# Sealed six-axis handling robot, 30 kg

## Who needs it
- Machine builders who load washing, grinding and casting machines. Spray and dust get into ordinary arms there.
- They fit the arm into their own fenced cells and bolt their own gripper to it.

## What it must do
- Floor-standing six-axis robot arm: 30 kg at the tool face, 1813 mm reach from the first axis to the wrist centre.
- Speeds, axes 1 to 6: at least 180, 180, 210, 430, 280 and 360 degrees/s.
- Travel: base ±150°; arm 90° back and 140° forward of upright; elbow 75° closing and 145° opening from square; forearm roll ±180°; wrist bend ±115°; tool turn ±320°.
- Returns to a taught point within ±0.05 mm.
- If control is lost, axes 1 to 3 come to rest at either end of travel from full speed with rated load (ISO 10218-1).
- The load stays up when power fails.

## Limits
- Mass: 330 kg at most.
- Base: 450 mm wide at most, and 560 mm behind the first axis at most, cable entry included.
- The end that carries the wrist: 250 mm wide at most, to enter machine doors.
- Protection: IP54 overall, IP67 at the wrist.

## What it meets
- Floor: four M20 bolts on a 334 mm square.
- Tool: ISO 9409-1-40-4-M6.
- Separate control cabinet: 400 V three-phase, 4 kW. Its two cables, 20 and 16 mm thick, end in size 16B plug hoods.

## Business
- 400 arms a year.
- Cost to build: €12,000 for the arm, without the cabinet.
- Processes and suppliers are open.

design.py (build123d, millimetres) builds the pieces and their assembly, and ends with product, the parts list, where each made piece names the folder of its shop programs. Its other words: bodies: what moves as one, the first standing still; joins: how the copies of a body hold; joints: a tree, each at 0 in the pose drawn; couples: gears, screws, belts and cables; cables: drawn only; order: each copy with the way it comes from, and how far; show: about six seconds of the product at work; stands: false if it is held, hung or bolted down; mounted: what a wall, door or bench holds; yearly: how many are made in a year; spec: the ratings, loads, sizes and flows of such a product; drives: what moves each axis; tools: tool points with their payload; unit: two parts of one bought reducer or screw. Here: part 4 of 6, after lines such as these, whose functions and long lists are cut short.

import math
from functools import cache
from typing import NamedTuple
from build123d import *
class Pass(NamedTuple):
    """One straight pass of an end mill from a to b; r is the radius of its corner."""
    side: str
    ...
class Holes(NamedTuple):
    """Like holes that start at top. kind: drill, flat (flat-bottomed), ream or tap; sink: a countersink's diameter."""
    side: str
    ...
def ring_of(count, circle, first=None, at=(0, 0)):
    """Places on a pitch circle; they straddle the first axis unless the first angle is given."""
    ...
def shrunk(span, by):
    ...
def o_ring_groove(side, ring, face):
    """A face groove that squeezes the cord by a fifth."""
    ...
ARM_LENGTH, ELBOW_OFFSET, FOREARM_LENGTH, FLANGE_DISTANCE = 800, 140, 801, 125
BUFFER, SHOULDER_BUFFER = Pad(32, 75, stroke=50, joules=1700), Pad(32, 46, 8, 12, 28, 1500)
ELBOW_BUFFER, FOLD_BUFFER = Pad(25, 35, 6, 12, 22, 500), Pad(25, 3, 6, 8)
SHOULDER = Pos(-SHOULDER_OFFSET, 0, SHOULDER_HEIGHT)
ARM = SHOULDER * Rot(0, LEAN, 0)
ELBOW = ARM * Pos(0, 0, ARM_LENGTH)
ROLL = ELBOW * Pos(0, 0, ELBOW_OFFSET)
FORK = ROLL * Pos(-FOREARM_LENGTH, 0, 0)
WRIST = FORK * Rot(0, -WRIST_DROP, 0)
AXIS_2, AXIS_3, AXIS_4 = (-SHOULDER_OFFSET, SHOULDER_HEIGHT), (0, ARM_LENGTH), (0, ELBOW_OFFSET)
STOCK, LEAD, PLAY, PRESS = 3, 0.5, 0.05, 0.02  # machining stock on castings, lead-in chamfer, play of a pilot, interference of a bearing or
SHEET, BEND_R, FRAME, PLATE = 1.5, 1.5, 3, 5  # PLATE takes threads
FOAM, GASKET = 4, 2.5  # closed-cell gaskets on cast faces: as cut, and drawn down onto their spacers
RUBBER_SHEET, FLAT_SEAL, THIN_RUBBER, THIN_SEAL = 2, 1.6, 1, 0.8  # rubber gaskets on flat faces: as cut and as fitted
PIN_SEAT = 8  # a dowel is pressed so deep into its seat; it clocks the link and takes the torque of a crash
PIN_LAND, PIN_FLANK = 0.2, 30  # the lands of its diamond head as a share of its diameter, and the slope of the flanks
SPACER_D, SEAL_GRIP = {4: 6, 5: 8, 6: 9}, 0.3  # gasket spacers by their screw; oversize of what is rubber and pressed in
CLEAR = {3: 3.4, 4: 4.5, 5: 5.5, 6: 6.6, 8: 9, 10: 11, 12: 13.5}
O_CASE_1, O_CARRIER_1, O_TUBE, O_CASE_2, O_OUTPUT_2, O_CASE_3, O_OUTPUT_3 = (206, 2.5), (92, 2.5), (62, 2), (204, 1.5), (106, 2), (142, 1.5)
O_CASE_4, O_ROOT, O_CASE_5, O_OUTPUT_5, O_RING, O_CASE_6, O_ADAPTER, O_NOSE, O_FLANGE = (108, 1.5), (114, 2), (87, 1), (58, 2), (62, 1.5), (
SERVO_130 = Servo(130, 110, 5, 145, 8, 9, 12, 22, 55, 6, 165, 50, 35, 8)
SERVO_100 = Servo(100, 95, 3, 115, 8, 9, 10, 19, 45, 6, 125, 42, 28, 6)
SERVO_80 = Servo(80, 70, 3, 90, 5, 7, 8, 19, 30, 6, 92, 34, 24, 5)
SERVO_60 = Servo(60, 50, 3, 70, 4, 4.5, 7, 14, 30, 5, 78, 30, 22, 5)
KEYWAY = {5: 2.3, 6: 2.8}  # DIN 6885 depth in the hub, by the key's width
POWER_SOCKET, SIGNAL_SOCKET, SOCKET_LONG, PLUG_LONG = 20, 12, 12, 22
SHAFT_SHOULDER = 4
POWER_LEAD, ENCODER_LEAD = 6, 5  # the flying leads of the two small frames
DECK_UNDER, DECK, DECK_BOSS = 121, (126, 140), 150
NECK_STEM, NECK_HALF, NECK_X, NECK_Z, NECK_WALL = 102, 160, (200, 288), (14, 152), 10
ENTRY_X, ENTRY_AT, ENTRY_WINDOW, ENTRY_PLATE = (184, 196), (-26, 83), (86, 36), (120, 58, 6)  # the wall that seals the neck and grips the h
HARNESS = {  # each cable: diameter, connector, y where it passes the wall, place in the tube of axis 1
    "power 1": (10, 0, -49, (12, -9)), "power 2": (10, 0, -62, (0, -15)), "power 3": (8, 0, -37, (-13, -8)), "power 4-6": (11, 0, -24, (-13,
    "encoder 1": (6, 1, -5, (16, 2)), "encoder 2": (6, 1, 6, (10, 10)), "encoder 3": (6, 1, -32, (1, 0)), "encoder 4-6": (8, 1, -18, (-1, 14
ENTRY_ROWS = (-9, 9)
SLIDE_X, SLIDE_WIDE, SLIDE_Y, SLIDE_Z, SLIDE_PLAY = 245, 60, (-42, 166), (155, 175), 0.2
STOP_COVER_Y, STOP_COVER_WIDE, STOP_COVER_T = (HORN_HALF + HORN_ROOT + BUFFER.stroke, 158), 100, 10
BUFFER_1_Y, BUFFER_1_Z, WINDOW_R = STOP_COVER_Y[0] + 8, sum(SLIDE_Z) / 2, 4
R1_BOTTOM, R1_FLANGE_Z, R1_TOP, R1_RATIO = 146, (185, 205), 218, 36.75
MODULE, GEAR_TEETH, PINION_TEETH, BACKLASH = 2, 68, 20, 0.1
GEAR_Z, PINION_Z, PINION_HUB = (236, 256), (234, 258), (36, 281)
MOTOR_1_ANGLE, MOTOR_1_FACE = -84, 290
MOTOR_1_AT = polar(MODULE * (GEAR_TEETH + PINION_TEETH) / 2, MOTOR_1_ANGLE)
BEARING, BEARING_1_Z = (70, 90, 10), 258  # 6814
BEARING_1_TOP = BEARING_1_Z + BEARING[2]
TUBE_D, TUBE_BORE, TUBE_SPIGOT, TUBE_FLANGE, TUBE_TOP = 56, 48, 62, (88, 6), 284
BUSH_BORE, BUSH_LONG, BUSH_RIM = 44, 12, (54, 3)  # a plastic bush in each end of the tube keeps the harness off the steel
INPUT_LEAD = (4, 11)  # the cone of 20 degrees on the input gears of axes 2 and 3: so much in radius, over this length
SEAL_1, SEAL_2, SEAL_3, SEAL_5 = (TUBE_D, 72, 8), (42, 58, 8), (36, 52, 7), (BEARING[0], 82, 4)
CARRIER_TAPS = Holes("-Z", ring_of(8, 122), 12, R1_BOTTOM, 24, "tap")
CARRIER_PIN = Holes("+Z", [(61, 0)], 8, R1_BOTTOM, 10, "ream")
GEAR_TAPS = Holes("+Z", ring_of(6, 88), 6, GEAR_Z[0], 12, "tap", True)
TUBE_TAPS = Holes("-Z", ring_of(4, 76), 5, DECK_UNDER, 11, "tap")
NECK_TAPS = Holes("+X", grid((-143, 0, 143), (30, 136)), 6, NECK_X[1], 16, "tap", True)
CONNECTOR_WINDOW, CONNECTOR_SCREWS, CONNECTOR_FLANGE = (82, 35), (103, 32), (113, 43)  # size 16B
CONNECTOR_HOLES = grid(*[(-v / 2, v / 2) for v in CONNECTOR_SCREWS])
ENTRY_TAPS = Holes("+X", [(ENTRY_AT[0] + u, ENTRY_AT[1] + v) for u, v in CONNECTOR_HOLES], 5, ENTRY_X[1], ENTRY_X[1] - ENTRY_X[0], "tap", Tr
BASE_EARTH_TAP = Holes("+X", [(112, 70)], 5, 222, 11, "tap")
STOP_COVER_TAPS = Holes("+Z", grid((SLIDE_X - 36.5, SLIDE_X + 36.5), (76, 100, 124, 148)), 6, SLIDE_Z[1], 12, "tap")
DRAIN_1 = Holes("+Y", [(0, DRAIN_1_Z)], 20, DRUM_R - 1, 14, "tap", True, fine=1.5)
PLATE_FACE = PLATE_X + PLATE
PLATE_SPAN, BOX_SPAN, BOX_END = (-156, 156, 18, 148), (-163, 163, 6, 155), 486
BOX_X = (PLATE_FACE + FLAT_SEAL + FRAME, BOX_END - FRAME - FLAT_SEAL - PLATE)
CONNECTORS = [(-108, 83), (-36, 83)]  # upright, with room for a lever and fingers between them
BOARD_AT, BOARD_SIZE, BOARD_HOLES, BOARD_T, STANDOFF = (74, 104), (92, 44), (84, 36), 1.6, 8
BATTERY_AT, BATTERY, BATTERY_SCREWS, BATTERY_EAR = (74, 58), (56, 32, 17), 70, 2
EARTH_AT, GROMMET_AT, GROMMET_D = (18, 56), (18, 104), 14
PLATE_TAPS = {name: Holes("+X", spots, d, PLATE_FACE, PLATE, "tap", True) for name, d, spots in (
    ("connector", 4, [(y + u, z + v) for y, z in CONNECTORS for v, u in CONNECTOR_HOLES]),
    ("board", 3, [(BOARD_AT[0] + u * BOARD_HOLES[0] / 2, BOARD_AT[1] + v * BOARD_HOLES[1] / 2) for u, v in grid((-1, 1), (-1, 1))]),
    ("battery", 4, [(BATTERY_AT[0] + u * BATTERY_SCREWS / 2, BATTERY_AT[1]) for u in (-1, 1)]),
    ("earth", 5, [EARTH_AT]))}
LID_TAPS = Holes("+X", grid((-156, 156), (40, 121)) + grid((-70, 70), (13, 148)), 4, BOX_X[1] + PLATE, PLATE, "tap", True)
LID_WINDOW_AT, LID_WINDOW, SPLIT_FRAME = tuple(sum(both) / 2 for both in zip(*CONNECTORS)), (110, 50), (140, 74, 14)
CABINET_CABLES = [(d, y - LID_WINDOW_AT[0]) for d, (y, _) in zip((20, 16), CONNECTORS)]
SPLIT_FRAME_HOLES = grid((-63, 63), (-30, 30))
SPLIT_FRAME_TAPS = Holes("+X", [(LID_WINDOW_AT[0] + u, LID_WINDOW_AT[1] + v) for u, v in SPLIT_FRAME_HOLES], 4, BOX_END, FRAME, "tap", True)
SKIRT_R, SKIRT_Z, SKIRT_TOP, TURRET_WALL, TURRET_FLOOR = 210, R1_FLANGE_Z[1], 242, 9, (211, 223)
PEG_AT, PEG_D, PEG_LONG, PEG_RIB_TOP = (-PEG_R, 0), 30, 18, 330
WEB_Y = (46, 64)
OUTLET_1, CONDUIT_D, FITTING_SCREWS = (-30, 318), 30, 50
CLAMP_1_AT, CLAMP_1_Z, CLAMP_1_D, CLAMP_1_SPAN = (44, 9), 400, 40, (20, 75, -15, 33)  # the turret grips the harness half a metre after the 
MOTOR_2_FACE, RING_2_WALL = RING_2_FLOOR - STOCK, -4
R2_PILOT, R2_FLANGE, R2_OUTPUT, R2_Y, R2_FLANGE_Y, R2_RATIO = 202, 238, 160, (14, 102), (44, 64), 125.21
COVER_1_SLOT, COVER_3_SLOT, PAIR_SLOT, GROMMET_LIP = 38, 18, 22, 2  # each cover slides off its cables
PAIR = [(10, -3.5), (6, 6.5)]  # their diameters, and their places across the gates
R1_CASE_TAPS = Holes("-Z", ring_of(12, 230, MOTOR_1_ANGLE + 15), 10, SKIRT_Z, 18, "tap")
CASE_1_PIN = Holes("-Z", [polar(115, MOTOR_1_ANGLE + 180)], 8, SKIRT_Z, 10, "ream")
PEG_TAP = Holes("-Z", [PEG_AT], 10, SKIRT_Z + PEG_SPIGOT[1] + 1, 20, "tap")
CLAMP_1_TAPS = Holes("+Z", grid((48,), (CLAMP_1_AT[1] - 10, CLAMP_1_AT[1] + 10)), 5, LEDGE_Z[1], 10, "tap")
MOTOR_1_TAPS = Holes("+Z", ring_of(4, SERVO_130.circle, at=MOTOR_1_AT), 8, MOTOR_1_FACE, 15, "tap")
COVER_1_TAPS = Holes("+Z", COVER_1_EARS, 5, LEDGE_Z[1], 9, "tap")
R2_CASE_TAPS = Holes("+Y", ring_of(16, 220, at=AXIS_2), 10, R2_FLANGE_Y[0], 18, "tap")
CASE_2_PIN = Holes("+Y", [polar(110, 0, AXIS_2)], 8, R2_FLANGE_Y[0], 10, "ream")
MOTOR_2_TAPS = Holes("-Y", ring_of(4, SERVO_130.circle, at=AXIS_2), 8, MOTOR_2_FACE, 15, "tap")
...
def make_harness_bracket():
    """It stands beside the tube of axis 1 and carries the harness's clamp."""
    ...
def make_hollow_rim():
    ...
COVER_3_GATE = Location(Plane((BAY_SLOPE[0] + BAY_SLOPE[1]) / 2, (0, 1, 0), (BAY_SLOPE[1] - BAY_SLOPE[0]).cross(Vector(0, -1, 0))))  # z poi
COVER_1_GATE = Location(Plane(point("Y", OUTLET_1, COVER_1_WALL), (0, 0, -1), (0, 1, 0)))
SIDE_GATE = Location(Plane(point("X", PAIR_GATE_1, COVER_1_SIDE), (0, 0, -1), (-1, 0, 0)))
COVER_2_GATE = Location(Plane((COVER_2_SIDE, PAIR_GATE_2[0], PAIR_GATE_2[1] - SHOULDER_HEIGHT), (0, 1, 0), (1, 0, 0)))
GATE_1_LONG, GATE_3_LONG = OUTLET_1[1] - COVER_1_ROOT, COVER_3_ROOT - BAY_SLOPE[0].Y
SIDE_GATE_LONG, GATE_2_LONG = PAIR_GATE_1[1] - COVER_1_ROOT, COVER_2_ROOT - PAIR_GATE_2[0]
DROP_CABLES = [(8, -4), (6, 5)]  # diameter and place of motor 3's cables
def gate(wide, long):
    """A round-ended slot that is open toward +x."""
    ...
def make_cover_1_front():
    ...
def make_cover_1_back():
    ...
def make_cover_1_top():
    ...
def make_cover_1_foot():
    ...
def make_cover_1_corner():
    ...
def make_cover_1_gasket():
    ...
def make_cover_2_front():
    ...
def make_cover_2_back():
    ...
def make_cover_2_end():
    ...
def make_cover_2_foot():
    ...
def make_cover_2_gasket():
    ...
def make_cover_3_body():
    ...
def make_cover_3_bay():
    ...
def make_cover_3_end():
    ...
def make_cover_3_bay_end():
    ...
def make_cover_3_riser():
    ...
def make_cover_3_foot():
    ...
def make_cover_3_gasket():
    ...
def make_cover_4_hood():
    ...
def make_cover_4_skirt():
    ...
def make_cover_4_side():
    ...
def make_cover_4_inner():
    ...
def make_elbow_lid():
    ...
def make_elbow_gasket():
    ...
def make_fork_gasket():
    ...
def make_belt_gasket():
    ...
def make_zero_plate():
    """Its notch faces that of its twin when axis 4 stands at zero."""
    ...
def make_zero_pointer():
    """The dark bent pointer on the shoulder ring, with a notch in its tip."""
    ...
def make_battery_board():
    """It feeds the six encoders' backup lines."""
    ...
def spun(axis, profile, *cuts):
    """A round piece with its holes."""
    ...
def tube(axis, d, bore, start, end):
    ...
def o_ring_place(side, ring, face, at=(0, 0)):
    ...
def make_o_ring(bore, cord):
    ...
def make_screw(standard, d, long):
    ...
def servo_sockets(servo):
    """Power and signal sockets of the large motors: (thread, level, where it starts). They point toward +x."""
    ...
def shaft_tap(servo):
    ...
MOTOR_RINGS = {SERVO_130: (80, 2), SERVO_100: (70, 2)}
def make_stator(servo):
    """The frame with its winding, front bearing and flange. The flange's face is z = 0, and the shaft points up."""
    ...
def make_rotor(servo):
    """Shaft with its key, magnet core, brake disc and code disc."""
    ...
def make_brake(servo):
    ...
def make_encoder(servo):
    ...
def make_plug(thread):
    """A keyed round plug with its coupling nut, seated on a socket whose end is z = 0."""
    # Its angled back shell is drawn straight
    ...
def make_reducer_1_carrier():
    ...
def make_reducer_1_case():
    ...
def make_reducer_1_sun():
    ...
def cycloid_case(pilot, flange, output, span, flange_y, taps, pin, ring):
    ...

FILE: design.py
def cycloid_output(output, span, hub, shaft_end, taps, pin, ring):
    return spun("Y", broken(stepped([(output - PLAY, *span)], [(hub + 2, span[0], shaft_end + 8), (hub - 13.9, shaft_end + 8, span[1])]), 1, 1), taps, pin_seats(pin, PIN_SEAT),
                o_ring_groove("+Y", ring, span[1]))


def input_gear(servo, face, hub, end):
    """The reducer's own input gear, bored and keyed for the motor; a cone leads its hub through the lip seal. Its teeth are left out."""
    start, shaft_end, (by, long) = face + servo.pilot_high + SHAFT_SHOULDER, face + servo.shaft_long + 1, INPUT_LEAD
    r, step = hub / 2, shaft_end + 5
    with BuildPart() as part:
        turned("Y", broken([(0, start), (r, start), (r, step - long, 10), (r - by, step), (r - 7, step), (r - 7, end), (0, end)], 1, 1, 5))
        turned("Y", stepped([(servo.shaft + 0.02, start, shaft_end), (CLEAR[shaft_tap(servo).d], shaft_end, end)]), mode=CUT)
        prism("Y", keyway(servo), start, shaft_end, CUT)
    return part.part


INPUT_2_END, INPUT_3_END = MOTOR_2_FACE + SERVO_130.shaft_long + 64, MOTOR_3_FACE + SERVO_100.shaft_long + 34


def make_reducer_2_case():
    return cycloid_case(R2_PILOT, R2_FLANGE, R2_OUTPUT, R2_Y, R2_FLANGE_Y, about(R2_CASE_TAPS, AXIS_2), about(CASE_2_PIN, AXIS_2), O_CASE_2)


def make_reducer_2_output():
    return cycloid_output(R2_OUTPUT, R2_Y, SEAL_2[0], MOTOR_2_FACE + SERVO_130.shaft_long, R2_OUTPUT_TAPS, OUTPUT_2_PIN, O_OUTPUT_2)


def make_reducer_2_input():
    return input_gear(SERVO_130, MOTOR_2_FACE, SEAL_2[0], INPUT_2_END)


def make_reducer_3_case():
    return cycloid_case(R3_PILOT, R3_FLANGE, R3_OUTPUT, R3_Y, R3_FLANGE_Y, R3_CASE_TAPS, CASE_3_PIN, O_CASE_3)


def make_reducer_3_output():
    return cycloid_output(R3_OUTPUT, R3_Y, SEAL_3[0], MOTOR_3_FACE + SERVO_100.shaft_long, R3_OUTPUT_TAPS, OUTPUT_3_PIN, O_OUTPUT_3)


def make_reducer_3_input():
    return input_gear(SERVO_100, MOTOR_3_FACE, SEAL_3[0], INPUT_3_END)


def make_reducer_4_carrier():
    front = R4_FLANGE_X[0] + 2
    return spun("X", broken(stepped([(R4_CORE - PLAY, front, R4_STEP), (R4_CARRIER - PLAY, R4_STEP, R4_BACK)], [(R4_SHAFT + 0.1, front, R4_BACK)]), 1, 3), R4_CASE_TAPS,
                pin_seats(CASE_4_PIN, PIN_SEAT), o_ring_groove("+X", O_CASE_4, R4_BACK))


def make_reducer_4_case():
    """The pin ring between the outer races of the two main bearings, with the front cover that seals on the input shaft."""
    (face, seat), (front, back) = R4_FLANGE_X, R4_CASE_X
    holes = clearance(ROOT_TAPS, back, back - face)
    return spun("X", broken(stepped([(R4_CORE, front, face), (R4_FLANGE, face, back)], [(R4_SHAFT + 2, front, face + 1), (R4_CORE + PLAY, face + 1, R4_STEP - 1), (R4_CARRIER + PLAY, R4_STEP - 1, back)]), LEAD, 0, 2, 3),
                holes, holes._replace(d=9, depth=back - seat, kind="flat", through=False), o_ring_groove("-X", O_ROOT, face))


def make_reducer_4_input():
    front = R4_CASE_X[0] + 1
    return spun("X", stepped([(R4_SHAFT, front, R4_SHAFT_END)], [(R4_HOLLOW, front, R4_SHAFT_END)]), R4_PULLEY_TAPS)


def make_reducer_5_spline():
    (under, over), front = R5_FLANGE_Y, R5_Y[0] + 6
    return spun("Y", broken(stepped([(R5_PILOT - PLAY, front, under), (R5_FLANGE, under, over), (70, over, R5_Y[1])], [(R5_OUTPUT + PLAY, front, under), (SERVO_60.shaft + 0.1, under, R5_Y[1])]), 1, 0, 5),
                clearance(R5_CASE_TAPS, over, over - under), FAR_NOSE_TAPS, pin_seats(CASE_5_PIN, PIN_SEAT), o_ring_groove("-Y", O_CASE_5, under))


def make_reducer_5_output():
    back = R5_FLANGE_Y[0] - 0.1
    return spun("Y", broken([(0, R5_Y[0]), (R5_OUTPUT / 2 - PLAY / 2, R5_Y[0]), (R5_OUTPUT / 2 - PLAY / 2, back), (27, back), (27, back - 16), (0, back - 16)], LEAD, 1), R5_OUTPUT_TAPS,
                pin_seats(OUTPUT_5_PIN, PIN_SEAT), o_ring_groove("-Y", O_OUTPUT_5, R5_Y[0]))


def make_reducer_5_generator():
    end, servo = BELT_5_Y + PULLEY_WIDE, SERVO_60
    with BuildPart() as part:
        turned("Y", broken(stepped([(53.8, R5_FLANGE_Y[0] - 15, R5_FLANGE_Y[0] - 0.1), (servo.shaft, R5_FLANGE_Y[0] - 0.1, end)]), LEAD, 3))
        prism("X", slot((BELT_5_Y + 3, 0), (end - 3, 0), servo.key), 0, servo.shaft / 2 + KEYWAY[servo.key] - 0.3)
    return part.part


def make_reducer_6_spline():
    """The dark ring with its circle of screws."""
    front, back = R6_FLANGE_X
    holes = Holes("-X", R6_SCREWS, CLEAR[4], front, back - front, through=True)
    return spun("X", broken(stepped([(R6_FLANGE, front, back), (R6_PILOT - PLAY, back, R6_BACK)], [(R6_OUTPUT + 0.1, front, R6_ROOM), (44.2, R6_ROOM, R6_BACK)]), 0.8, 0, 3),
                holes, holes._replace(d=7.6, depth=R6_SCREW_SEAT - front, kind="flat", through=False), o_ring_groove("+X", O_CASE_6, back),
                Pass("-X", (0, R6_OUTPUT / 2 + 2), (0, R6_PILOT / 2), 1, front + 0.5, front))


FLANGE_PIN = TOOL_DOWELS._replace(side="+X", spots=[TOOL_DOWELS.spots[2]], top=R6_FACE)
GENERATOR_6_X, END_WASHER_6 = (MOTOR_6_FACE - SERVO_60.shaft_long - END_PLAY, MOTOR_6_FACE - SERVO_60.pilot_high - SHAFT_SHOULDER), (22, 5.3, 2)


def make_reducer_6_output():
    (front, back), end, r = R6_WEB, R6_ROOM - 0.1, TOOL_SPIGOT[0] / 2
    return spun("X", [(0, front), (r, front), (r, R6_FACE + LEAD), (r + LEAD, R6_FACE), (R6_OUTPUT / 2, R6_FACE), (R6_OUTPUT / 2, end), (22, end), (22, R6_BACK - 1), (20.05, R6_BACK - 1), (20.05, end),
                      (r, end), (r, back), (0, back)], clearance(FLANGE_TAPS, back, back - front), pin_seats(FLANGE_PIN, PIN_SEAT))


def make_reducer_6_generator():
    """The shaft's end screw clamps it against the shaft's shoulder; the washer, bedded in threadlocker, shuts its keyway."""
    (front, back), r, (by, long) = GENERATOR_6_X, SEAL_6[0] / 2, SEAL_6_LEAD
    with BuildPart() as part:
        turned("X", [(0, front), (20, front), (20, R6_BACK), (r, R6_BACK), (r, back - long), (r - by, back), (0, back)])
        prism("X", discs(SERVO_60.shaft + 0.02), front, back, CUT)
        prism("X", keyway(SERVO_60), front, back, CUT)
    return part.part


BALL_ROW = (3, 7)  # the balls stand as a rib on the inner ring


def make_bearing_inner():
    low, high = BALL_ROW
    return spun("Z", broken(stepped([(BEARING[0] + 9.9, 0, low), (BEARING[0] + 13.9, low, high), (BEARING[0] + 9.9, high, BEARING[2])], [(BEARING[0], 0, BEARING[2])]), 0.6, 6, 7))


def make_bearing_outer():
    low, high = BALL_ROW[0] - PLAY, BALL_ROW[1] + PLAY
    return spun("Z", broken(stepped([(BEARING[1], 0, BEARING[2])], [(BEARING[0] + 10, 0, low), (BEARING[0] + 14, low, high), (BEARING[0] + 10, high, BEARING[2])]), 0.6, 0, 1))


def make_lip_seal(bore, d, wide):
    r, d = bore / 2, d + SEAL_GRIP
    return spun("Z", [(r + 1, 0), (d / 2, 0), (d / 2, wide), (d / 2 - 1.5, wide), (d / 2 - 1.5, 1.5), (r + 2.5, 1.5), (r + 2.5, wide - 0.5), (r + 1, wide - 0.5), (r - 0.2, wide * 0.65), (r + 1, wide * 0.3)])


def make_belt(long, wide):
    """A 5M belt, drawn without its teeth, from a pulley at the origin to one on +x."""
    far = ((long - PULLEY_TEETH * BELT_PITCH) / 2, 0)
    return flat("Z", 0, wide, slot((0, 0), far, PULLEY_D + 2 * BELT_BACK), slot((0, 0), far, PULLEY_D))


DAMPER_CAP, DAMPER_FOLD = 3, 2  # a damper's caps stand so far proud of its tube, which has that room to fold in


def make_buffer(pad):
    """It stands on z = 0. A damper is drawn without its hollow"""
    r, stud = pad.d / 2, [(0, -pad.stud), (pad.thread / 2, -pad.stud), (pad.thread / 2, 0)] if pad.stud else [(0, 0)]
    waist = [(r, DAMPER_CAP), (r - DAMPER_FOLD, DAMPER_CAP), (r - DAMPER_FOLD, pad.high - DAMPER_CAP), (r, pad.high - DAMPER_CAP)] if pad.stroke else []
    return spun("Z", [*stud, (r, 0), *waist, (r, pad.high, min(2, pad.high / 5) if pad.stud else 0), (0, pad.high)])


def make_grease_plug():
    return make_screw("ISO4026", 10, 8)


def make_drain_plug():
    return make_screw("ISO4026", DRAIN_1.d, 10)


def make_core_plug():
    r, deep = CORE_PLUG[0] / 2, CORE_PLUG[1]
    return spun("Z", [(0, -deep), (r, -deep, 2), (r, -1), (r - 1.5, -1), (r - 1.5, 1.5 - deep, 0.5), (0, 1.5 - deep)])


def make_conduit_fitting():
    with BuildPart() as part:
        prism("Z", slot((-FITTING_SCREWS / 2, 0), (FITTING_SCREWS / 2, 0), 16), 0, 5)
        prism("Z", discs(PORT_PAD[0]), 0, 5)
        turned("Z", [(0, 0), (19.5, 0), (19.5, 26, 3), (0, 26)])
        prism("Z", discs(CONDUIT_D + 0.4), 0, 26, CUT)
        prism("Z", discs(CLEAR[5], *ring_of(2, FITTING_SCREWS, 0)), 0, 5, CUT)
    return part.part


def make_conduit_clamp():
    mid, half = CONDUIT_Y - CLAMP_PAD, CLAMP_SCREWS / 2 + 8
    with BuildPart() as part:
        prism("Y", outline((-half, 0), (half, 0), (half, 10, 2), (20, 10, 2), (20, mid + 20, 20), (-20, mid + 20, 20), (-20, 10, 2), (-half, 10, 2)), -10, 10)
        prism("Y", discs(CONDUIT_D + 0.4, (0, mid)), -10, 10, CUT)
        prism("Z", discs(CLEAR[6], *ring_of(2, CLAMP_SCREWS, 0)), 0, 10, CUT)
    return part.part


def make_connector():
    """A bulkhead housing of size 16B with its insert and its locking lever."""
    with BuildPart() as part:
        prism("X", outline((-6, 12, 4), (6, 12, 4), (26, 32, 2), (26, 40, 2), (21, 40, 2), (-6, 24, 4)), -47.7, 47.7)
        prism("X", oblong(-10, 23, 10, 42), -46.5, 46.5, CUT)
        prism("Z", centred((0, 0), *CONNECTOR_FLANGE, 4), 0, 5)
        prism("Z", centred((0, 0), 93, 40, 4), 5, 29)
        prism("Z", centred((0, 0), CONNECTOR_WINDOW[0] - 3, CONNECTOR_WINDOW[1] - 2, 3), -18, 0)
        prism("Z", centred((0, 0), 84, 33, 2), 12, 29, CUT)
        prism("Z", discs(CLEAR[4], *CONNECTOR_HOLES), 0, 5, CUT)
    return part.part


def make_connector_gasket():
    return gasket("Z", 0, THIN_SEAL, THIN_RUBBER, centred((0, 0), *CONNECTOR_FLANGE, 4), centred((0, 0), *CONNECTOR_WINDOW, 2), discs(CLEAR[4], *CONNECTOR_HOLES))


def make_entry_plate():
    """Its membrane seals and grips each cable of the harness."""
    return flat("Z", 0, ENTRY_PLATE[2], centred((0, 0), *ENTRY_PLATE[:2], 6), discs(CLEAR[5], *CONNECTOR_HOLES),
                *[discs(d + 0.1, (y - ENTRY_AT[0], ENTRY_ROWS[row])) for d, row, y, _ in HARNESS.values()])


def make_grommet(d, bore, wall, lip=1.5):
    """It sits in a wall whose outer face is z = 0."""
    return spun("Z", stepped([(d + 1.6, -wall - 1.5, -wall), (d, -wall, 0), (d + 2 * GROMMET_LIP, 0, lip)], [(bore, -wall - 1.5, lip)] if bore else ()))


def make_split_frame():
    """Its halves close round the cabinet's two cables, seal them and take their pull."""
    return flat("Z", 0, SPLIT_FRAME[2], centred((0, 0), *SPLIT_FRAME[:2], 6), discs(CLEAR[4], *SPLIT_FRAME_HOLES), *[discs(d, (y, 0)) for d, y in CABINET_CABLES])


def edge_bush(seat, bore, long, rim, high):
    """Its rim lies on the end of its seat, which is z = 0."""
    d, r = seat + SEAL_GRIP / 3, bore / 2
    return spun("Z", [(r, -long), (d / 2, -long), (d / 2, 0), (rim / 2, 0), (rim / 2, high, 1), (r, high, 2.5)])


def make_tube_bush():
    return edge_bush(TUBE_BORE, BUSH_BORE, BUSH_LONG, *BUSH_RIM)


def in_clamp(name):
    """Where a cable passes the turret's clamp."""
    return tuple(at + 0.9 * by for at, by in zip(CLAMP_1_AT, HARNESS[name][3]))


def make_harness_clamp():
    with BuildPart() as part:
        turned("Z", stepped([(CLAMP_1_D + 1.6, -FRAME - 8, -FRAME), (CLAMP_1_D + SEAL_GRIP, -FRAME, 0), (CLAMP_1_D + 2 * GROMMET_LIP, 0, 8)]), CLAMP_1_AT)
        for name, (d, *_) in HARNESS.items():
            prism("Z", discs(d, in_clamp(name)), -20, 20, CUT)
    return part.part


def slide_in_grommet(wide, long):
    """It fills a cover's slot down to the gasket, with a lip on each face of the wall."""
    with BuildPart() as part:
        prism("Z", gate(wide + 2 * GROMMET_LIP, long + FRAME), -SHEET - 1.5, 1.5)
        prism("Z", oblong(-wide, long, -wide, wide), -SHEET, 0, CUT)
        prism("Z", gate(wide, long), -SHEET, 0)
    return part.part


def make_cover_1_grommet():
    with BuildPart() as part:
        add(slide_in_grommet(COVER_1_SLOT, GATE_1_LONG))
        prism("Z", discs(CONDUIT_D + 0.1), -5, 5, CUT)
    return part.part


def pair_grommet(long, slant, way):
    """Motor 2's two cables pass it side by side."""
    with BuildPart() as part:
        add(slide_in_grommet(PAIR_SLOT, long))
        for d, by in PAIR:
            with Locations(Pos(0, way * by, -SHEET / 2) * Rot(0, slant, 0)):
                Cylinder(d / 2 + 0.05, 24, mode=CUT)
    return part.part


def make_side_grommet():
    return pair_grommet(SIDE_GATE_LONG, 0, -1)


def make_cover_2_grommet():
    return pair_grommet(GATE_2_LONG, 45, 1)


def drop_holes(low, high):
    for d, y in DROP_CABLES:
        prism("Z", discs(d + 0.1, (DROP_AT[0], DROP_AT[1] + y)), low, high, CUT)


def make_cover_3_grommet():
    with BuildPart() as part:
        add(COVER_3_GATE * slide_in_grommet(COVER_3_SLOT, GATE_3_LONG))
        drop_holes(30, 60)
    return part.part


def make_drop_grommet():
    floor = CABLE_BOX[2]
    with BuildPart() as part:
        turned("Z", stepped([(DROP_D + 2 * GROMMET_LIP, floor - 1.5, floor), (DROP_D + SEAL_GRIP, floor, floor + BOX_WALL)]), DROP_AT)
        drop_holes(floor - 2, floor + BOX_WALL)
    return part.part


WINDOW_LEADS = [(d, Vector(sum(MOTOR_4_WINDOW[:2]) / 2 + by, CABLE_BOX[0] + BOX_WALL / 2, sum(MOTOR_4_WINDOW[2:]) / 2)) for d, by in ((POWER_LEAD, -5), (ENCODER_LEAD, 5))]


def make_window_grommet():
    """Motor 4's leads pass it on the slant."""
    with BuildPart() as part:
        prism("Y", oblong(*shrunk(MOTOR_4_WINDOW, -SEAL_GRIP / 2), 5), CABLE_BOX[0], CABLE_BOX[0] + BOX_WALL)
        prism("Y", oblong(*shrunk(MOTOR_4_WINDOW, -GROMMET_LIP), 6), CABLE_BOX[0] + BOX_WALL, CABLE_BOX[0] + BOX_WALL + 1.5)
        for d, at in WINDOW_LEADS:
            with Locations(Plane(at, z_dir=(1, -1, 0))):
                Cylinder(d / 2 + 0.1, 24, mode=CUT)
    return part.part


def make_wrist_grommet():
    low, high = WRIST_GROMMET_Y
    return flat("Y", low, high - low, discs(RING_BORES[0] + SEAL_GRIP), discs(LOOP_D))


def make_ring_bush():
    return edge_bush(RING_BORES[1], *RING_BUSH)


def junction(axis, span, levels, taps, seat):
    """A frame with a keyed plug module for power and a screened one for the encoders, and a clamp on each cable."""
    # Its modules and clamps are drawn as one block
    with BuildPart() as part:
        prism(axis, oblong(*span, 3), *levels)
        outer = max(levels, key=lambda level: level * sign(taps.side))
        machine(clearance(taps, outer, levels[1] - levels[0]))
        if seat < levels[1] - levels[0]:
            machine(taps._replace(d=7.5, top=outer, depth=levels[1] - levels[0] - seat, kind="flat", through=False))
    return part.part


def make_elbow_junction():
    return junction("X", JUNCTION_3, JUNCTION_3_X, JUNCTION_3_TAPS, JUNCTION_3_X[1] - JUNCTION_3_X[0])


def make_fork_junction():
    return junction("Y", JUNCTION_5, JUNCTION_5_Y, JUNCTION_5_TAPS, JUNCTION_5_SEAT)

def make_gasket_spacer(d):
    return tube("Z", SPACER_D[d], d + 0.3, 0, GASKET)


def make_battery():
    ears = ring_of(2, BATTERY_SCREWS, 0)
    with BuildPart() as part:
        prism("Z", centred((0, 0), *BATTERY[:2], 3), 0, BATTERY[2])
        prism("Z", slot(*ears, 12), 0, BATTERY_EAR)
        prism("Z", discs(CLEAR[4], *ears), 0, BATTERY_EAR, CUT)
    return part.part


SPACER_TAP = Holes("+Z", [(0, 0)], 3, STANDOFF, 6, "tap", True)


def make_spacer():
    with BuildPart() as part:
        with BuildSketch():
            RegularPolygon(2.75, 6, major_radius=False)
        extrude(amount=STANDOFF)
        prism("Z", discs(3), -6, 0)
        machine(SPACER_TAP)
    return part.part


def make_dowel(d, long):
    """A diamond pin: a round shank for the press fit, and a head whose two lands face y. It clocks the link and leaves the centring to the pilot."""
    r, land = d / 2, d * PIN_LAND / 2
    tip = land + r * math.tan(math.radians(PIN_FLANK))
    with BuildPart() as part:
        turned("Z", broken(stepped([(d, 0, PIN_SEAT), (d - PLAY, PIN_SEAT, long)]), d / 10, 0, 3))
        with BuildPart(mode=CUT):
            prism("Z", discs(2 * d), PIN_SEAT, long)
            prism("Z", outline((tip, 0), (land, r), (-land, r), (-tip, 0), (-land, -r), (land, -r)), PIN_SEAT, long, CUT)
    return part.part


# ---------------------------------------------------------------- where the bought pieces sit
FLOOR = Location()
MOTOR_1 = facing("-Z", MOTOR_1_AT, MOTOR_1_FACE) * Rot(0, 0, -90)
MOTOR_2 = SHOULDER * facing("+Y", (0, 0), MOTOR_2_FACE)
MOTOR_3 = ELBOW * facing("+Y", (0, 0), MOTOR_3_FACE) * Rot(0, 0, 180)
MOTOR_4 = ELBOW * facing("-X", MOTOR_4_AT, MOTOR_4_FACE)
MOTOR_5 = FORK * facing("+Y", (MOTOR_5_X, 0), MOTOR_5_FACE)
MOTOR_6 = WRIST * facing("-X", (0, 0), MOTOR_6_FACE)
PINION = Pos(*MOTOR_1_AT, 0) * Rot(0, 0, 90)
CENTRE_GEAR = Rot(0, 0, MOTOR_1_ANGLE + (180 + (MOTOR_1_ANGLE + 90) * PINION_TEETH) / GEAR_TEETH)  # a gap faces the pinion's tooth
ROLL_PULLEY = ELBOW * facing("-X", MOTOR_4_AT, ROLL_PULLEY_X)
HOLLOW_PULLEY = ROLL * facing("+X", (0, 0), HOLLOW_PULLEY_X)
MOTOR_PULLEY = FORK * facing("+Y", (MOTOR_5_X, 0), BELT_5_Y)
REDUCER_PULLEY = FORK * facing("-Y", (0, 0), BELT_5_Y + PULLEY_WIDE)
BEARING_1, BEARING_5 = Pos(0, 0, BEARING_1_Z), FORK * facing("+Y", (0, 0), FORK_Y[0])
BOARD = facing("+X", BOARD_AT, PLATE_FACE + STANDOFF)
NEAR_SIDE, FAR_SIDE = FORK * Pos(0, FORK_Y[0] - THIN_SEAL, 0), FORK * Pos(0, FORK_Y[1] + THIN_SEAL, 0)


class Screws(NamedTuple):
    """A set of screws: the link that carries them, their standard and length, their tapped holes in a frame, and what they clamp."""
    body: str
    standard: str
    long: float
    frame: Location
    taps: Holes
    grip: float
    finish: str = ""

    def places(self):
        return [self.frame * place for place in mouths(self.taps, self.grip)]


WASHER = 1
CAP, BUTTON, FLUSH, GRUB = "ISO4762", "ISO7380", "ISO10642", "ISO4026"
YELLOW, WHITE, BLACK = "#f0a814 paint", "#e6e6e8 paint", "blackened steel"
KEY_TOP = SERVO_60.shaft / 2 + KEYWAY[SERVO_60.key] - 0.3
# Cap screws are class 12.9; in aluminium they mostly engage 1.5 to 2.5 times their diameter and are tightened as class 8.8.
# Every screw and plug gets medium threadlocker, which also seals the holes that are tapped through.
SCREWS = {
    "Carrier screw": Screws("base", CAP, 45, FLOOR, CARRIER_TAPS, R1_BOTTOM - DECK_UNDER),
    "Tube screw": Screws("base", CAP, 14, FLOOR, TUBE_TAPS, TUBE_FLANGE[1]),
    "Box screw": Screws("base", CAP, 25, FLOOR, NECK_TAPS, BOX_X[0] - NECK_X[1]),
    "Entry screw": Screws("base", CAP, 16, FLOOR, ENTRY_TAPS, ENTRY_PLATE[2]),
    "Base earth screw": Screws("base", CAP, 10, FLOOR, BASE_EARTH_TAP, WASHER),
    "Connector screw": Screws("base", CAP, 10, FLOOR, PLATE_TAPS["connector"], THIN_SEAL + 5),
    "Board screw": Screws("base", CAP, 6, FLOOR, PLATE_TAPS["board"], STANDOFF + BOARD_T),
    "Battery screw": Screws("base", BUTTON, 6, FLOOR, PLATE_TAPS["battery"], BATTERY_EAR),
    "Earth screw": Screws("base", CAP, 6, FLOOR, PLATE_TAPS["earth"], WASHER),
    "Box lid screw": Screws("base", BUTTON, 10, FLOOR, LID_TAPS, FLAT_SEAL + FRAME, YELLOW),
    "Stop cover screw": Screws("base", FLUSH, 20, FLOOR, STOP_COVER_TAPS, STOP_COVER_T - 0.1),
    "Frame screw": Screws("base", CAP, 18, FLOOR, SPLIT_FRAME_TAPS, SPLIT_FRAME[2]),
    "Case 1 screw": Screws("turret", CAP, 35, FLOOR, R1_CASE_TAPS, R1_FLANGE_Z[1] - R1_FLANGE_Z[0]),
    "Bracket screw": Screws("turret", CAP, 12, FLOOR, CLAMP_1_TAPS, FRAME),
    "Peg screw": Screws("turret", CAP, 55, FLOOR, PEG_TAP, PEG_TAP.top - SKIRT_Z - PEG_SEAT, BLACK),
    "Gear screw": Screws("centre gear", CAP, 20, CENTRE_GEAR, GEAR_TAPS, GEAR_WEB - GEAR_Z[0]),
    "Pinion screw": Screws("rotor 1", CAP, 20, MOTOR_1, shaft_tap(SERVO_130), 1 + 2.5),
    "Motor 1 screw": Screws("turret", CAP, 25, FLOOR, MOTOR_1_TAPS, SERVO_130.flange),
    "Motor 2 screw": Screws("turret", CAP, 25, FLOOR, MOTOR_2_TAPS, SERVO_130.flange),
    "Case 2 screw": Screws("turret", CAP, 35, FLOOR, R2_CASE_TAPS, R2_FLANGE_Y[1] - R2_FLANGE_Y[0]),
    "Input 2 screw": Screws("rotor 2", CAP, 80, MOTOR_2, shaft_tap(SERVO_130), 64),
    "Cover 1 screw": Screws("turret", BUTTON, 12, FLOOR, COVER_1_TAPS, GASKET + FRAME, YELLOW),
    "Cover 2 screw": Screws("turret", BUTTON, 14, FLOOR, COVER_2_TAPS, GASKET + FRAME, YELLOW),
    "Pointer screw": Screws("turret", CAP, 8, FLOOR, POINTER_TAPS, SHEET, YELLOW),
    "Fitting 1 screw": Screws("turret", CAP, 16, FLOOR, FITTING_1_TAPS, 5),
    "Output 2 screw": Screws("upper arm", CAP, 35, ARM, R2_OUTPUT_TAPS, HUB_2_WEB - R2_Y[1], YELLOW),
    "Output 3 screw": Screws("upper arm", CAP, 35, ARM * Pos(0, 0, ARM_LENGTH), R3_OUTPUT_TAPS, HUB_3_WEB - R3_Y[1], YELLOW),
    "Clamp screw": Screws("upper arm", CAP, 20, ARM, CLAMP_TAPS, 10),
    "Case 3 screw": Screws("elbow", CAP, 30, ELBOW, R3_CASE_TAPS, R3_FLANGE_Y[1] - R3_FLANGE_Y[0]),
    "Motor 3 screw": Screws("elbow", CAP, 25, ELBOW, MOTOR_3_TAPS, SERVO_100.flange),
    "Input 3 screw": Screws("rotor 3", CAP, 50, MOTOR_3, shaft_tap(SERVO_100), 34),
    "Case 4 screw": Screws("elbow", CAP, 25, ROLL, R4_CASE_TAPS, R4_WALL - R4_BACK),
    "Pulley screw": Screws("generator 4", CAP, 30, ROLL, R4_PULLEY_TAPS, HOLLOW_PULLEY_WIDE + 2 * PULLEY_RIM[1]),
    "Roll screw": Screws("rotor 4", BUTTON, 12, MOTOR_4, shaft_tap(SERVO_80), END_PLAY + END_WASHER_4[2]),
    "Jack screw": Screws("elbow", GRUB, 16, ELBOW, JACK_TAP._replace(side="+Y", top=JACK_TAP.top + JACK_TAP.depth), MOTOR_4_AT[0] + SERVO_80.frame / 2 + 16 - JACK_TAP.top - JACK_TAP.depth),
    "Elbow junction screw": Screws("elbow", CAP, 45, ELBOW, JUNCTION_3_TAPS, JUNCTION_3_X[1] - JUNCTION_3_X[0]),
    "Motor 4 screw": Screws("elbow", CAP, 18, ELBOW, MOTOR_4_TAPS, SERVO_80.flange + WASHER),
    "Cover 3 screw": Screws("elbow", BUTTON, 14, ELBOW, COVER_3_TAPS, GASKET + FRAME, YELLOW),
    "Cover 4 screw": Screws("elbow", BUTTON, 8, ELBOW, COVER_4_TAPS, SHEET, YELLOW),
    "Skirt 4 screw": Screws("elbow", BUTTON, 8, ELBOW, SKIRT_4_TAPS, SHEET, YELLOW),
    "Elbow lid screw": Screws("elbow", BUTTON, 12, ELBOW, ELBOW_LID_TAPS, GASKET + FRAME, YELLOW),
    "Fitting 3 screw": Screws("elbow", CAP, 16, ELBOW, FITTING_3_TAPS, 5),
    "Elbow mark screw": Screws("elbow", BUTTON, 8, ELBOW, ELBOW_ZERO_TAPS, ZERO_PLATE[2]),
    "Root mark screw": Screws("forearm", BUTTON, 8, ROLL, ROOT_ZERO_TAPS, ZERO_PLATE[2]),
    "Root screw": Screws("forearm", CAP, 50, FORK, ROOT_TAPS, R4_FLANGE_X[1] - ROOT_X[0]),
    "Sleeve screw": Screws("forearm", CAP, 10, ROLL, SLEEVE_TAPS, SLEEVE_FLANGE[1]),
    "Case 5 screw": Screws("forearm", CAP, 18, FORK, R5_CASE_TAPS, R5_FLANGE_Y[1] - R5_FLANGE_Y[0]),
    "Motor 5 screw": Screws("forearm", CAP, 12, FORK, MOTOR_5_TAPS, SERVO_60.flange),
    "Plate screw": Screws("forearm", CAP, 12, FORK, PLATE_5_TAPS, MOTOR_PLATE),
    "Block screw": Screws("forearm", CAP, 16, FORK, BLOCK_TAPS, BLOCK_HIGH),
    "Tension screw": Screws("forearm", GRUB, 20, FORK, TENSION_TAP, BLOCK_SPAN[0] + 20 - PLATE_5_FRONT),
    "Motor set screw": Screws("rotor 5", GRUB, 12, MOTOR_PULLEY, SET_SCREW_TAP, KEY_TOP + 12 - PULLEY_D / 2),
    "Reducer set screw": Screws("generator 5", GRUB, 12, REDUCER_PULLEY, SET_SCREW_TAP, KEY_TOP + 12 - PULLEY_D / 2),
    "Fork junction screw": Screws("forearm", CAP, 20, FORK, JUNCTION_5_TAPS, JUNCTION_5_SEAT),
    "Cable cover screw": Screws("forearm", FLUSH, 30, FORK, NEAR_COVER_TAPS, THIN_SEAL + COVER_HIGH["-"] - 0.1, WHITE),
    "Belt cover screw": Screws("forearm", FLUSH, 30, FORK, FAR_COVER_TAPS, THIN_SEAL + COVER_HIGH["+"] - 0.1, WHITE),
    "Near cheek screw": Screws("forearm", CAP, 20, FORK, NEAR_NOSE_TAPS, THIN_SEAL + COVER_NOSE["-"][1], WHITE),
    "Far cheek screw": Screws("forearm", CAP, 20, FORK, FAR_NOSE_TAPS, THIN_SEAL + COVER_NOSE["+"][1], WHITE),
    "Output 5 screw": Screws("wrist", CAP, 20, WRIST, R5_OUTPUT_TAPS, 10),
    "Ring screw": Screws("wrist", CAP, 14, WRIST, RING_TAPS, RING_WEB),
    "Motor 6 screw": Screws("wrist", CAP, 14, WRIST, MOTOR_6_TAPS, SERVO_60.flange),
    "Case 6 screw": Screws("wrist", CAP, 20, WRIST, R6_CASE_TAPS, R6_FLANGE_X[1] - R6_SCREW_SEAT, BLACK),
    "Nose screw": Screws("wrist", CAP, 60, WRIST, NOSE_TAPS, NOSE_FLOOR - R6_SCREW_SEAT, BLACK),
    "Generator screw": Screws("rotor 6", CAP, 12, MOTOR_6, shaft_tap(SERVO_60), MOTOR_6_FACE - SERVO_60.shaft_long - GENERATOR_6_X[0] + END_WASHER_6[2]),
    "Flange screw": Screws("flange", CAP, 16, WRIST, FLANGE_TAPS, R6_WEB[1] - FLANGE_TAPS.top),
}


DOWELS = {  # the link, the piece that they are pressed into, their length, and the reamed holes that their heads stand in, in a frame
    "Carrier dowel": ("base", "Reducer 1 carrier", 16, FLOOR, CARRIER_PIN), "Case 1 dowel": ("turret", "Reducer 1 case", 16, FLOOR, CASE_1_PIN),
    "Case 2 dowel": ("turret", "Reducer 2 case", 16, SHOULDER, about(CASE_2_PIN, AXIS_2)), "Output 2 dowel": ("upper arm", "Reducer 2 output", 16, ARM, OUTPUT_2_PIN),
    "Output 3 dowel": ("upper arm", "Reducer 3 output", 16, ARM * Pos(0, 0, ARM_LENGTH), OUTPUT_3_PIN), "Case 3 dowel": ("elbow", "Reducer 3 case", 14, ELBOW, CASE_3_PIN),
    "Case 4 dowel": ("elbow", "Reducer 4 carrier", 16, ROLL, CASE_4_PIN), "Case 5 dowel": ("forearm", "Reducer 5 circular spline", 12, FORK, CASE_5_PIN),
    "Output 5 dowel": ("wrist", "Wrist body", 16, WRIST * Pos(0, -OUTPUT_5_SINK, 0), pin_seats(OUTPUT_5_PIN, PIN_SEAT)), "Flange dowel": ("flange", "Reducer 6 flexspline", 20, WRIST, FLANGE_PIN)}


def dowel_places(name):
    """The bottom of each dowel's seat; z points to its free end, and x to the joint's axis."""
    *_, frame, pins = DOWELS[name]
    return [frame * place * Rot(0, 0, math.degrees(math.atan2(axis.Y, axis.X))) for place in mouths(pin_seats(pins, PIN_SEAT), -PIN_SEAT) for axis in [place.inverse().position]]


def dowels(name):
    _, _, long, _, pins = DOWELS[name]
    dowel = make_dowel(pins.d, long)
    return [place * dowel for place in dowel_places(name)]


def screws(name):
    of = SCREWS[name]
    screw = make_screw(of.standard, of.taps.d, of.long)
    return [place * screw for place in of.places()]


def socket_end(motor, servo, which=1):
    _, level, start = servo_sockets(servo)[which]
    return motor * facing("+X", (0, level), start + SOCKET_LONG)


BIG_MOTORS = ((MOTOR_1, SERVO_130), (MOTOR_2, SERVO_130), (MOTOR_3, SERVO_100))
OPEN_SEAT, FOLD_SEAT = ELBOW * mouths(ELBOW_BUFFER_TAPS)[0], ARM * mouths(ARM_BUFFER_TAPS)[0]
SHOULDER_BUFFERS = [mouths(taps)[0] for taps in TURRET_BUFFER_TAPS]
GREASE_PLUGS = [frame * place for frame, sets, sunk in ((FLOOR, GREASE_2, 3.5), (ARM, [ARM_GREASE], 0), (ELBOW, GREASE_3, 3.5), (FLOOR, [GREASE_1], 0))
                for holes in sets for place in mouths(holes, -sunk)]
DRAIN_PLUGS = mouths(DRAIN_1, -1.5)
TUBE_BUSHES = [facing("-Z", (0, 0), DECK_UNDER - TUBE_FLANGE[1]), facing("+Z", (0, 0), TUBE_TOP)]
CONNECTOR_PLACES = [facing("+X", at, PLATE_FACE) * Rot(0, 0, -90) for at in CONNECTORS]
SPACERS = {"Neck spacer": "Box screw", "Cover 1 spacer": "Cover 1 screw", "Cover 2 spacer": "Cover 2 screw", "Cover 3 spacer": "Cover 3 screw", "Lid spacer": "Elbow lid screw"}

O_RINGS = {
    "Carrier 1 O-ring": ("base", O_CARRIER_1, o_ring_place("-Z", O_CARRIER_1, R1_BOTTOM)),
    "Tube O-ring": ("base", O_TUBE, o_ring_place("-Z", O_TUBE, DECK_UNDER)),
    "Case 1 O-ring": ("turret", O_CASE_1, o_ring_place("+Z", O_CASE_1, R1_FLANGE_Z[1])),
    "Motor 1 O-ring": ("turret", MOTOR_RINGS[SERVO_130], MOTOR_1 * o_ring_place("+Z", MOTOR_RINGS[SERVO_130], SERVO_130.pilot_high)),
    "Motor 2 O-ring": ("turret", MOTOR_RINGS[SERVO_130], MOTOR_2 * o_ring_place("+Z", MOTOR_RINGS[SERVO_130], SERVO_130.pilot_high)),
    "Case 2 O-ring": ("turret", O_CASE_2, SHOULDER * o_ring_place("-Y", O_CASE_2, R2_FLANGE_Y[0])),
    "Output 2 O-ring": ("upper arm", O_OUTPUT_2, ARM * o_ring_place("+Y", O_OUTPUT_2, R2_Y[1])),
    "Output 3 O-ring": ("upper arm", O_OUTPUT_3, ARM * o_ring_place("+Y", O_OUTPUT_3, R3_Y[1], AXIS_3)),
    "Case 3 O-ring": ("elbow", O_CASE_3, ELBOW * o_ring_place("-Y", O_CASE_3, R3_FLANGE_Y[0])),
    "Motor 3 O-ring": ("elbow", MOTOR_RINGS[SERVO_100], MOTOR_3 * o_ring_place("+Z", MOTOR_RINGS[SERVO_100], SERVO_100.pilot_high)),
    "Case 4 O-ring": ("elbow", O_CASE_4, ROLL * o_ring_place("+X", O_CASE_4, R4_BACK)),
    "Port O-ring": ("elbow", O_PORT, ELBOW * o_ring_place("+Y", O_PORT, PORT_FACE, OUTLET_3)),
    "Output 4 O-ring": ("forearm", O_ROOT, ROLL * o_ring_place("-X", O_ROOT, R4_FLANGE_X[0])),
    "Root O-ring": ("forearm", O_ROOT, ROLL * o_ring_place("-X", O_ROOT, ROOT_X[0])),
    "Output 5 O-ring": ("wrist", O_OUTPUT_5, WRIST * o_ring_place("-Y", O_OUTPUT_5, R5_Y[0])),
    "Journal O-ring": ("wrist", O_RING, WRIST * o_ring_place("-Y", O_RING, RING_Y[1])),
    "Case 5 O-ring": ("forearm", O_CASE_5, FORK * o_ring_place("-Y", O_CASE_5, R5_FLANGE_Y[0])),
    "Case 6 O-ring": ("wrist", O_CASE_6, WRIST * o_ring_place("+X", O_CASE_6, R6_FLANGE_X[1])),
    "Adapter O-ring": ("wrist", O_ADAPTER, WRIST * facing("+X", (0, 0), sum(ADAPTER_GROOVE[1:]) / 2)),
    "Flange O-ring": ("flange", O_FLANGE, WRIST * facing("+X", (0, 0), sum(FLANGE_GROOVE[1:]) / 2)),
}


def spacers(name):
    of = SCREWS[SPACERS[name]]
    spacer = make_gasket_spacer(of.taps.d)
    return [of.frame * place * spacer for place in mouths(of.taps)]


def o_ring(name):
    _, size, place = O_RINGS[name]
    return place * make_o_ring(*size)


if __name__ == "__main__":
    big, mid, small, tiny = ([make(servo) for make in (make_stator, make_rotor, make_brake, make_encoder)] for servo in (SERVO_130, SERVO_100, SERVO_80, SERVO_60))
    inner_ring, outer_ring, fitting = make_bearing_inner(), make_bearing_outer(), make_conduit_fitting()
    wrist_pulley, zero_plate = make_wrist_pulley(), make_zero_plate()
    assembly = Compound(children=[
        FLOOR * make_base(),  # Base-1
        FLOOR * make_reducer_1_carrier(),  # Reducer 1 carrier-1
        FLOOR * make_cable_tube(),  # Cable tube-1
        *[place * make_tube_bush() for place in TUBE_BUSHES],  # Tube bush
        FLOOR * make_neck_gasket(),  # Neck gasket-1
        FLOOR * make_connector_plate(),  # Connector plate-1
        *[place * make_connector_gasket() for place in CONNECTOR_PLACES],  # Connector gasket
        CONNECTOR_PLACES[0] * Pos(0, 0, THIN_SEAL) * make_connector(),  # Power connector-1
        CONNECTOR_PLACES[1] * Pos(0, 0, THIN_SEAL) * make_connector(),  # Signal connector-1
        facing("+X", ENTRY_AT, ENTRY_X[1]) * make_entry_plate(),  # Entry plate-1
        FLOOR * make_plate_gasket(),  # Plate gasket-1
        facing("+X", GROMMET_AT, PLATE_FACE) * make_grommet(GROMMET_D, 6, PLATE),  # Plate grommet-1
        *[place * make_spacer() for place in mouths(PLATE_TAPS["board"])],  # Board spacer
        BOARD * make_battery_board(),  # Battery board-1
        facing("+X", BATTERY_AT, PLATE_FACE) * make_battery(),  # Battery-1
        *[mouths(taps)[0] * tube("Z", 10, 5.3, 0, WASHER) for taps in (PLATE_TAPS["earth"], BASE_EARTH_TAP)],  # Earth washer
        FLOOR * make_box_front(),  # Box front-1
        FLOOR * make_box_hood(),  # Box hood-1
        FLOOR * make_box_floor(),  # Box floor-1
        FLOOR * make_box_back(),  # Box back-1
        FLOOR * make_box_gasket(),  # Box gasket-1
        FLOOR * make_box_lid(),  # Box lid-1
        facing("+X", LID_WINDOW_AT, BOX_END) * make_split_frame(),  # Split frame-1
        FLOOR * make_stop_slide(),  # Stop slide-1
        FLOOR * make_stop_cover(),  # Stop cover-1
        facing("+Y", (SLIDE_X, BUFFER_1_Z), BUFFER_1_Y) * make_buffer(BUFFER),  # Buffer-1
        *[place * make_buffer(SHOULDER_BUFFER) for place in SHOULDER_BUFFERS],  # Shoulder buffer
        OPEN_SEAT * make_buffer(ELBOW_BUFFER),  # Elbow buffer-1
        FOLD_SEAT * make_buffer(FOLD_BUFFER),  # Fold buffer-1
        *[place * make_grease_plug() for place in GREASE_PLUGS],  # Grease plug
        DRAIN_PLUGS[0] * make_drain_plug(),  # Drain plug-1
        FLOOR * make_turret(),  # Turret-1
        FLOOR * make_reducer_1_case(),  # Reducer 1 case-1
        CENTRE_GEAR * make_reducer_1_sun(),  # Reducer 1 sun-1
        CENTRE_GEAR * make_centre_gear(),  # Centre gear-1
        *[place * inner_ring for place in (BEARING_1, BEARING_5)],  # Bearing inner ring
        *[place * outer_ring for place in (BEARING_1, BEARING_5)],  # Bearing outer ring
        facing("-Z", (0, 0), BEARING_1_TOP + SEAL_1[2] + 1) * make_lip_seal(*SEAL_1),  # Tube seal-1
        PINION * make_pinion(),  # Pinion-1
        MOTOR_1 * Pos(0, 0, SERVO_130.shaft_long + 1) * tube("Z", 30, 8.4, 0, 2.5),  # Pinion washer-1
        *[place * big[0] for place in (MOTOR_1, MOTOR_2)],  # Large motor stator
        *[place * big[1] for place in (MOTOR_1, MOTOR_2)],  # Large motor rotor
        *[place * big[2] for place in (MOTOR_1, MOTOR_2)],  # Large motor brake
        *[place * big[3] for place in (MOTOR_1, MOTOR_2)],  # Large motor encoder
        *[socket_end(*motor, 0) * make_plug(POWER_SOCKET) for motor in BIG_MOTORS],  # Power plug
        *[socket_end(*motor, 1) * make_plug(SIGNAL_SOCKET) for motor in BIG_MOTORS],  # Encoder plug
        Pos(*PEG_AT, SKIRT_Z) * make_stop_peg(),  # Stop peg-1
        SHOULDER * make_zero_pointer(),  # Zero pointer-1
        facing("+Y", OUTLET_1, WEB_Y[1]) * fitting,  # Conduit fitting-1
        FLOOR * make_cover_1_gasket(),  # Cover 1 gasket-1
        FLOOR * make_cover_1_foot(),  # Cover 1 foot-1
        FLOOR * make_cover_1_corner(),  # Cover 1 corner-1
        FLOOR * make_cover_1_front(),  # Cover 1 front-1
        FLOOR * make_cover_1_back(),  # Cover 1 back-1
        FLOOR * make_cover_1_top(),  # Cover 1 top-1
        COVER_1_GATE * make_cover_1_grommet(),  # Cover 1 grommet-1
        SIDE_GATE * make_side_grommet(),  # Side grommet-1
        FLOOR * make_harness_bracket(),  # Harness bracket-1
        Pos(0, 0, CLAMP_1_Z) * make_harness_clamp(),  # Harness clamp-1
        SHOULDER * COVER_2_GATE * make_cover_2_grommet(),  # Cover 2 grommet-1
        SHOULDER * make_cover_2_gasket(),  # Cover 2 gasket-1
        SHOULDER * make_cover_2_foot(),  # Cover 2 foot-1
        SHOULDER * make_cover_2_front(),  # Cover 2 front-1
        SHOULDER * make_cover_2_back(),  # Cover 2 back-1
        SHOULDER * make_cover_2_end(),  # Cover 2 end-1
        SHOULDER * facing("+Y", (0, 0), RING_2_WALL - SEAL_2[2]) * make_lip_seal(*SEAL_2),  # Input 2 seal-1
        SHOULDER * make_reducer_2_case(),  # Reducer 2 case-1
        SHOULDER * make_reducer_2_input(),  # Reducer 2 input gear-1
        ARM * make_reducer_2_output(),  # Reducer 2 output-1
        ARM * make_upper_arm(),  # Upper arm-1
        *[ARM * facing("-Y", at, ARM_FACE) * make_core_plug() for at in CORE_HOLES],  # Core plug
        *[ARM * facing("+Y", (0, z), CLAMP_PAD) * make_conduit_clamp() for z in CLAMPS_Z],  # Conduit clamp
        ARM * Pos(0, 0, ARM_LENGTH) * make_reducer_3_output(),  # Reducer 3 output-1
        ELBOW * make_elbow_housing(),  # Elbow housing-1
        ELBOW * facing("+Y", (0, 0), RING_3_WALL - SEAL_3[2]) * make_lip_seal(*SEAL_3),  # Input 3 seal-1
        ELBOW * make_reducer_3_case(),  # Reducer 3 case-1
        ELBOW * Rot(0, 180, 0) * make_reducer_3_input(),  # Reducer 3 input gear-1
        MOTOR_3 * mid[0],  # Elbow motor stator-1
        MOTOR_3 * mid[1],  # Elbow motor rotor-1
        MOTOR_3 * mid[2],  # Elbow motor brake-1
        MOTOR_3 * mid[3],  # Elbow motor encoder-1
        MOTOR_4 * small[0],  # Roll motor stator-1
        MOTOR_4 * small[1],  # Roll motor rotor-1
        MOTOR_4 * small[2],  # Roll motor brake-1
        MOTOR_4 * small[3],  # Roll motor encoder-1
        ROLL_PULLEY * make_roll_pulley(),  # Roll pulley-1
        ROLL_PULLEY * Pos(0, 0, ROLL_PULLEY_HUB) * tube("Z", *END_WASHER_4[:2], 0, END_WASHER_4[2]),  # Roll washer-1
        HOLLOW_PULLEY * make_hollow_pulley(),  # Hollow pulley-1
        *[HOLLOW_PULLEY * Pos(0, 0, level) * make_hollow_rim() for level in (HOLLOW_PULLEY_WIDE, -PULLEY_RIM[1])],  # Hollow rim
        HOLLOW_PULLEY * Pos(0, 0, (HOLLOW_PULLEY_WIDE - BELT_4_WIDE) / 2) * Rot(0, 0, MOTOR_4_ANGLE) * make_belt(BELT_4, BELT_4_WIDE),  # Roll belt-1
        ROLL * make_reducer_4_carrier(),  # Reducer 4 carrier-1
        ROLL * make_reducer_4_input(),  # Reducer 4 input shaft-1
        ROLL * make_reducer_4_case(),  # Reducer 4 case-1
        ELBOW * facing("+Y", OUTLET_3, PORT_FACE) * Rot(0, 0, 90) * fitting,  # Conduit fitting-2
        ELBOW * make_elbow_gasket(),  # Elbow gasket-1
        ELBOW * make_elbow_lid(),  # Elbow lid-1
        ELBOW * make_cover_3_gasket(),  # Cover 3 gasket-1
        ELBOW * make_cover_3_foot(),  # Cover 3 foot-1
        ELBOW * make_cover_3_body(),  # Cover 3 body-1
        ELBOW * make_cover_3_bay(),  # Cover 3 bay-1
        ELBOW * make_cover_3_bay_end(),  # Cover 3 bay end-1
        ELBOW * make_cover_3_riser(),  # Cover 3 riser-1
        ELBOW * make_cover_3_end(),  # Cover 3 end-1
        ELBOW * make_cover_3_grommet(),  # Cover 3 grommet-1
        ELBOW * make_drop_grommet(),  # Drop grommet-1
        ELBOW * make_window_grommet(),  # Window grommet-1
        ELBOW * make_elbow_junction(),  # Elbow junction-1
        *[ELBOW * place * tube("Z", 10, 5.3, 0, WASHER) for place in mouths(MOTOR_4_TAPS, SERVO_80.flange)],  # Motor 4 washer
        ELBOW * make_cover_4_hood(),  # Cover 4 hood-1
        ELBOW * make_cover_4_skirt(),  # Cover 4 skirt-1
        ELBOW * make_cover_4_side(),  # Cover 4 side-1
        ELBOW * make_cover_4_inner(),  # Cover 4 inner-1
        ROLL * facing("-Y", (MOUTH_X + 9, 0), ZERO_PAD) * Rot(0, 0, 180) * zero_plate,  # Zero plate-1
        ROLL * facing("-Y", (ROOT_X[0] + 11, 0), ZERO_RING) * zero_plate,  # Zero plate-2
        ROLL * make_root_ring(),  # Root ring-1
        ROLL * make_cable_sleeve(),  # Cable sleeve-1
        FORK * make_forearm(),  # Forearm-1
        FORK * make_reducer_5_spline(),  # Reducer 5 circular spline-1
        FORK * make_reducer_5_generator(),  # Reducer 5 wave generator-1
        WRIST * make_reducer_5_output(),  # Reducer 5 flexspline-1
        *[place * tiny[0] for place in (MOTOR_5, MOTOR_6)],  # Wrist motor stator
        *[place * tiny[1] for place in (MOTOR_5, MOTOR_6)],  # Wrist motor rotor
        *[place * tiny[2] for place in (MOTOR_5, MOTOR_6)],  # Wrist motor brake
        *[place * tiny[3] for place in (MOTOR_5, MOTOR_6)],  # Wrist motor encoder
        FORK * make_fork_junction(),  # Fork junction-1
        FORK * make_motor_plate(),  # Motor plate-1
        FORK * make_tension_block(),  # Tension block-1
        *[place * wrist_pulley for place in (MOTOR_PULLEY, REDUCER_PULLEY)],  # Wrist pulley
        FORK * facing("+Y", (0, 0), BELT_5_Y + PULLEY_RIM[1]) * make_belt(BELT_5, BELT_5_WIDE),  # Wrist belt-1
        FORK * facing("+Y", (0, 0), FORK_Y[0] + BEARING[2] + 0.5) * make_lip_seal(*SEAL_5),  # Cheek seal-1
        NEAR_SIDE * make_fork_gasket(),  # Fork gasket-1
        FORK * Pos(0, FORK_Y[1], 0) * make_belt_gasket(),  # Belt gasket-1
        NEAR_SIDE * make_cable_cover(),  # Cable cover-1
        FAR_SIDE * make_belt_cover(),  # Belt cover-1
        WRIST * make_wrist_body(),  # Wrist body-1
        WRIST * make_hollow_ring(),  # Hollow ring-1
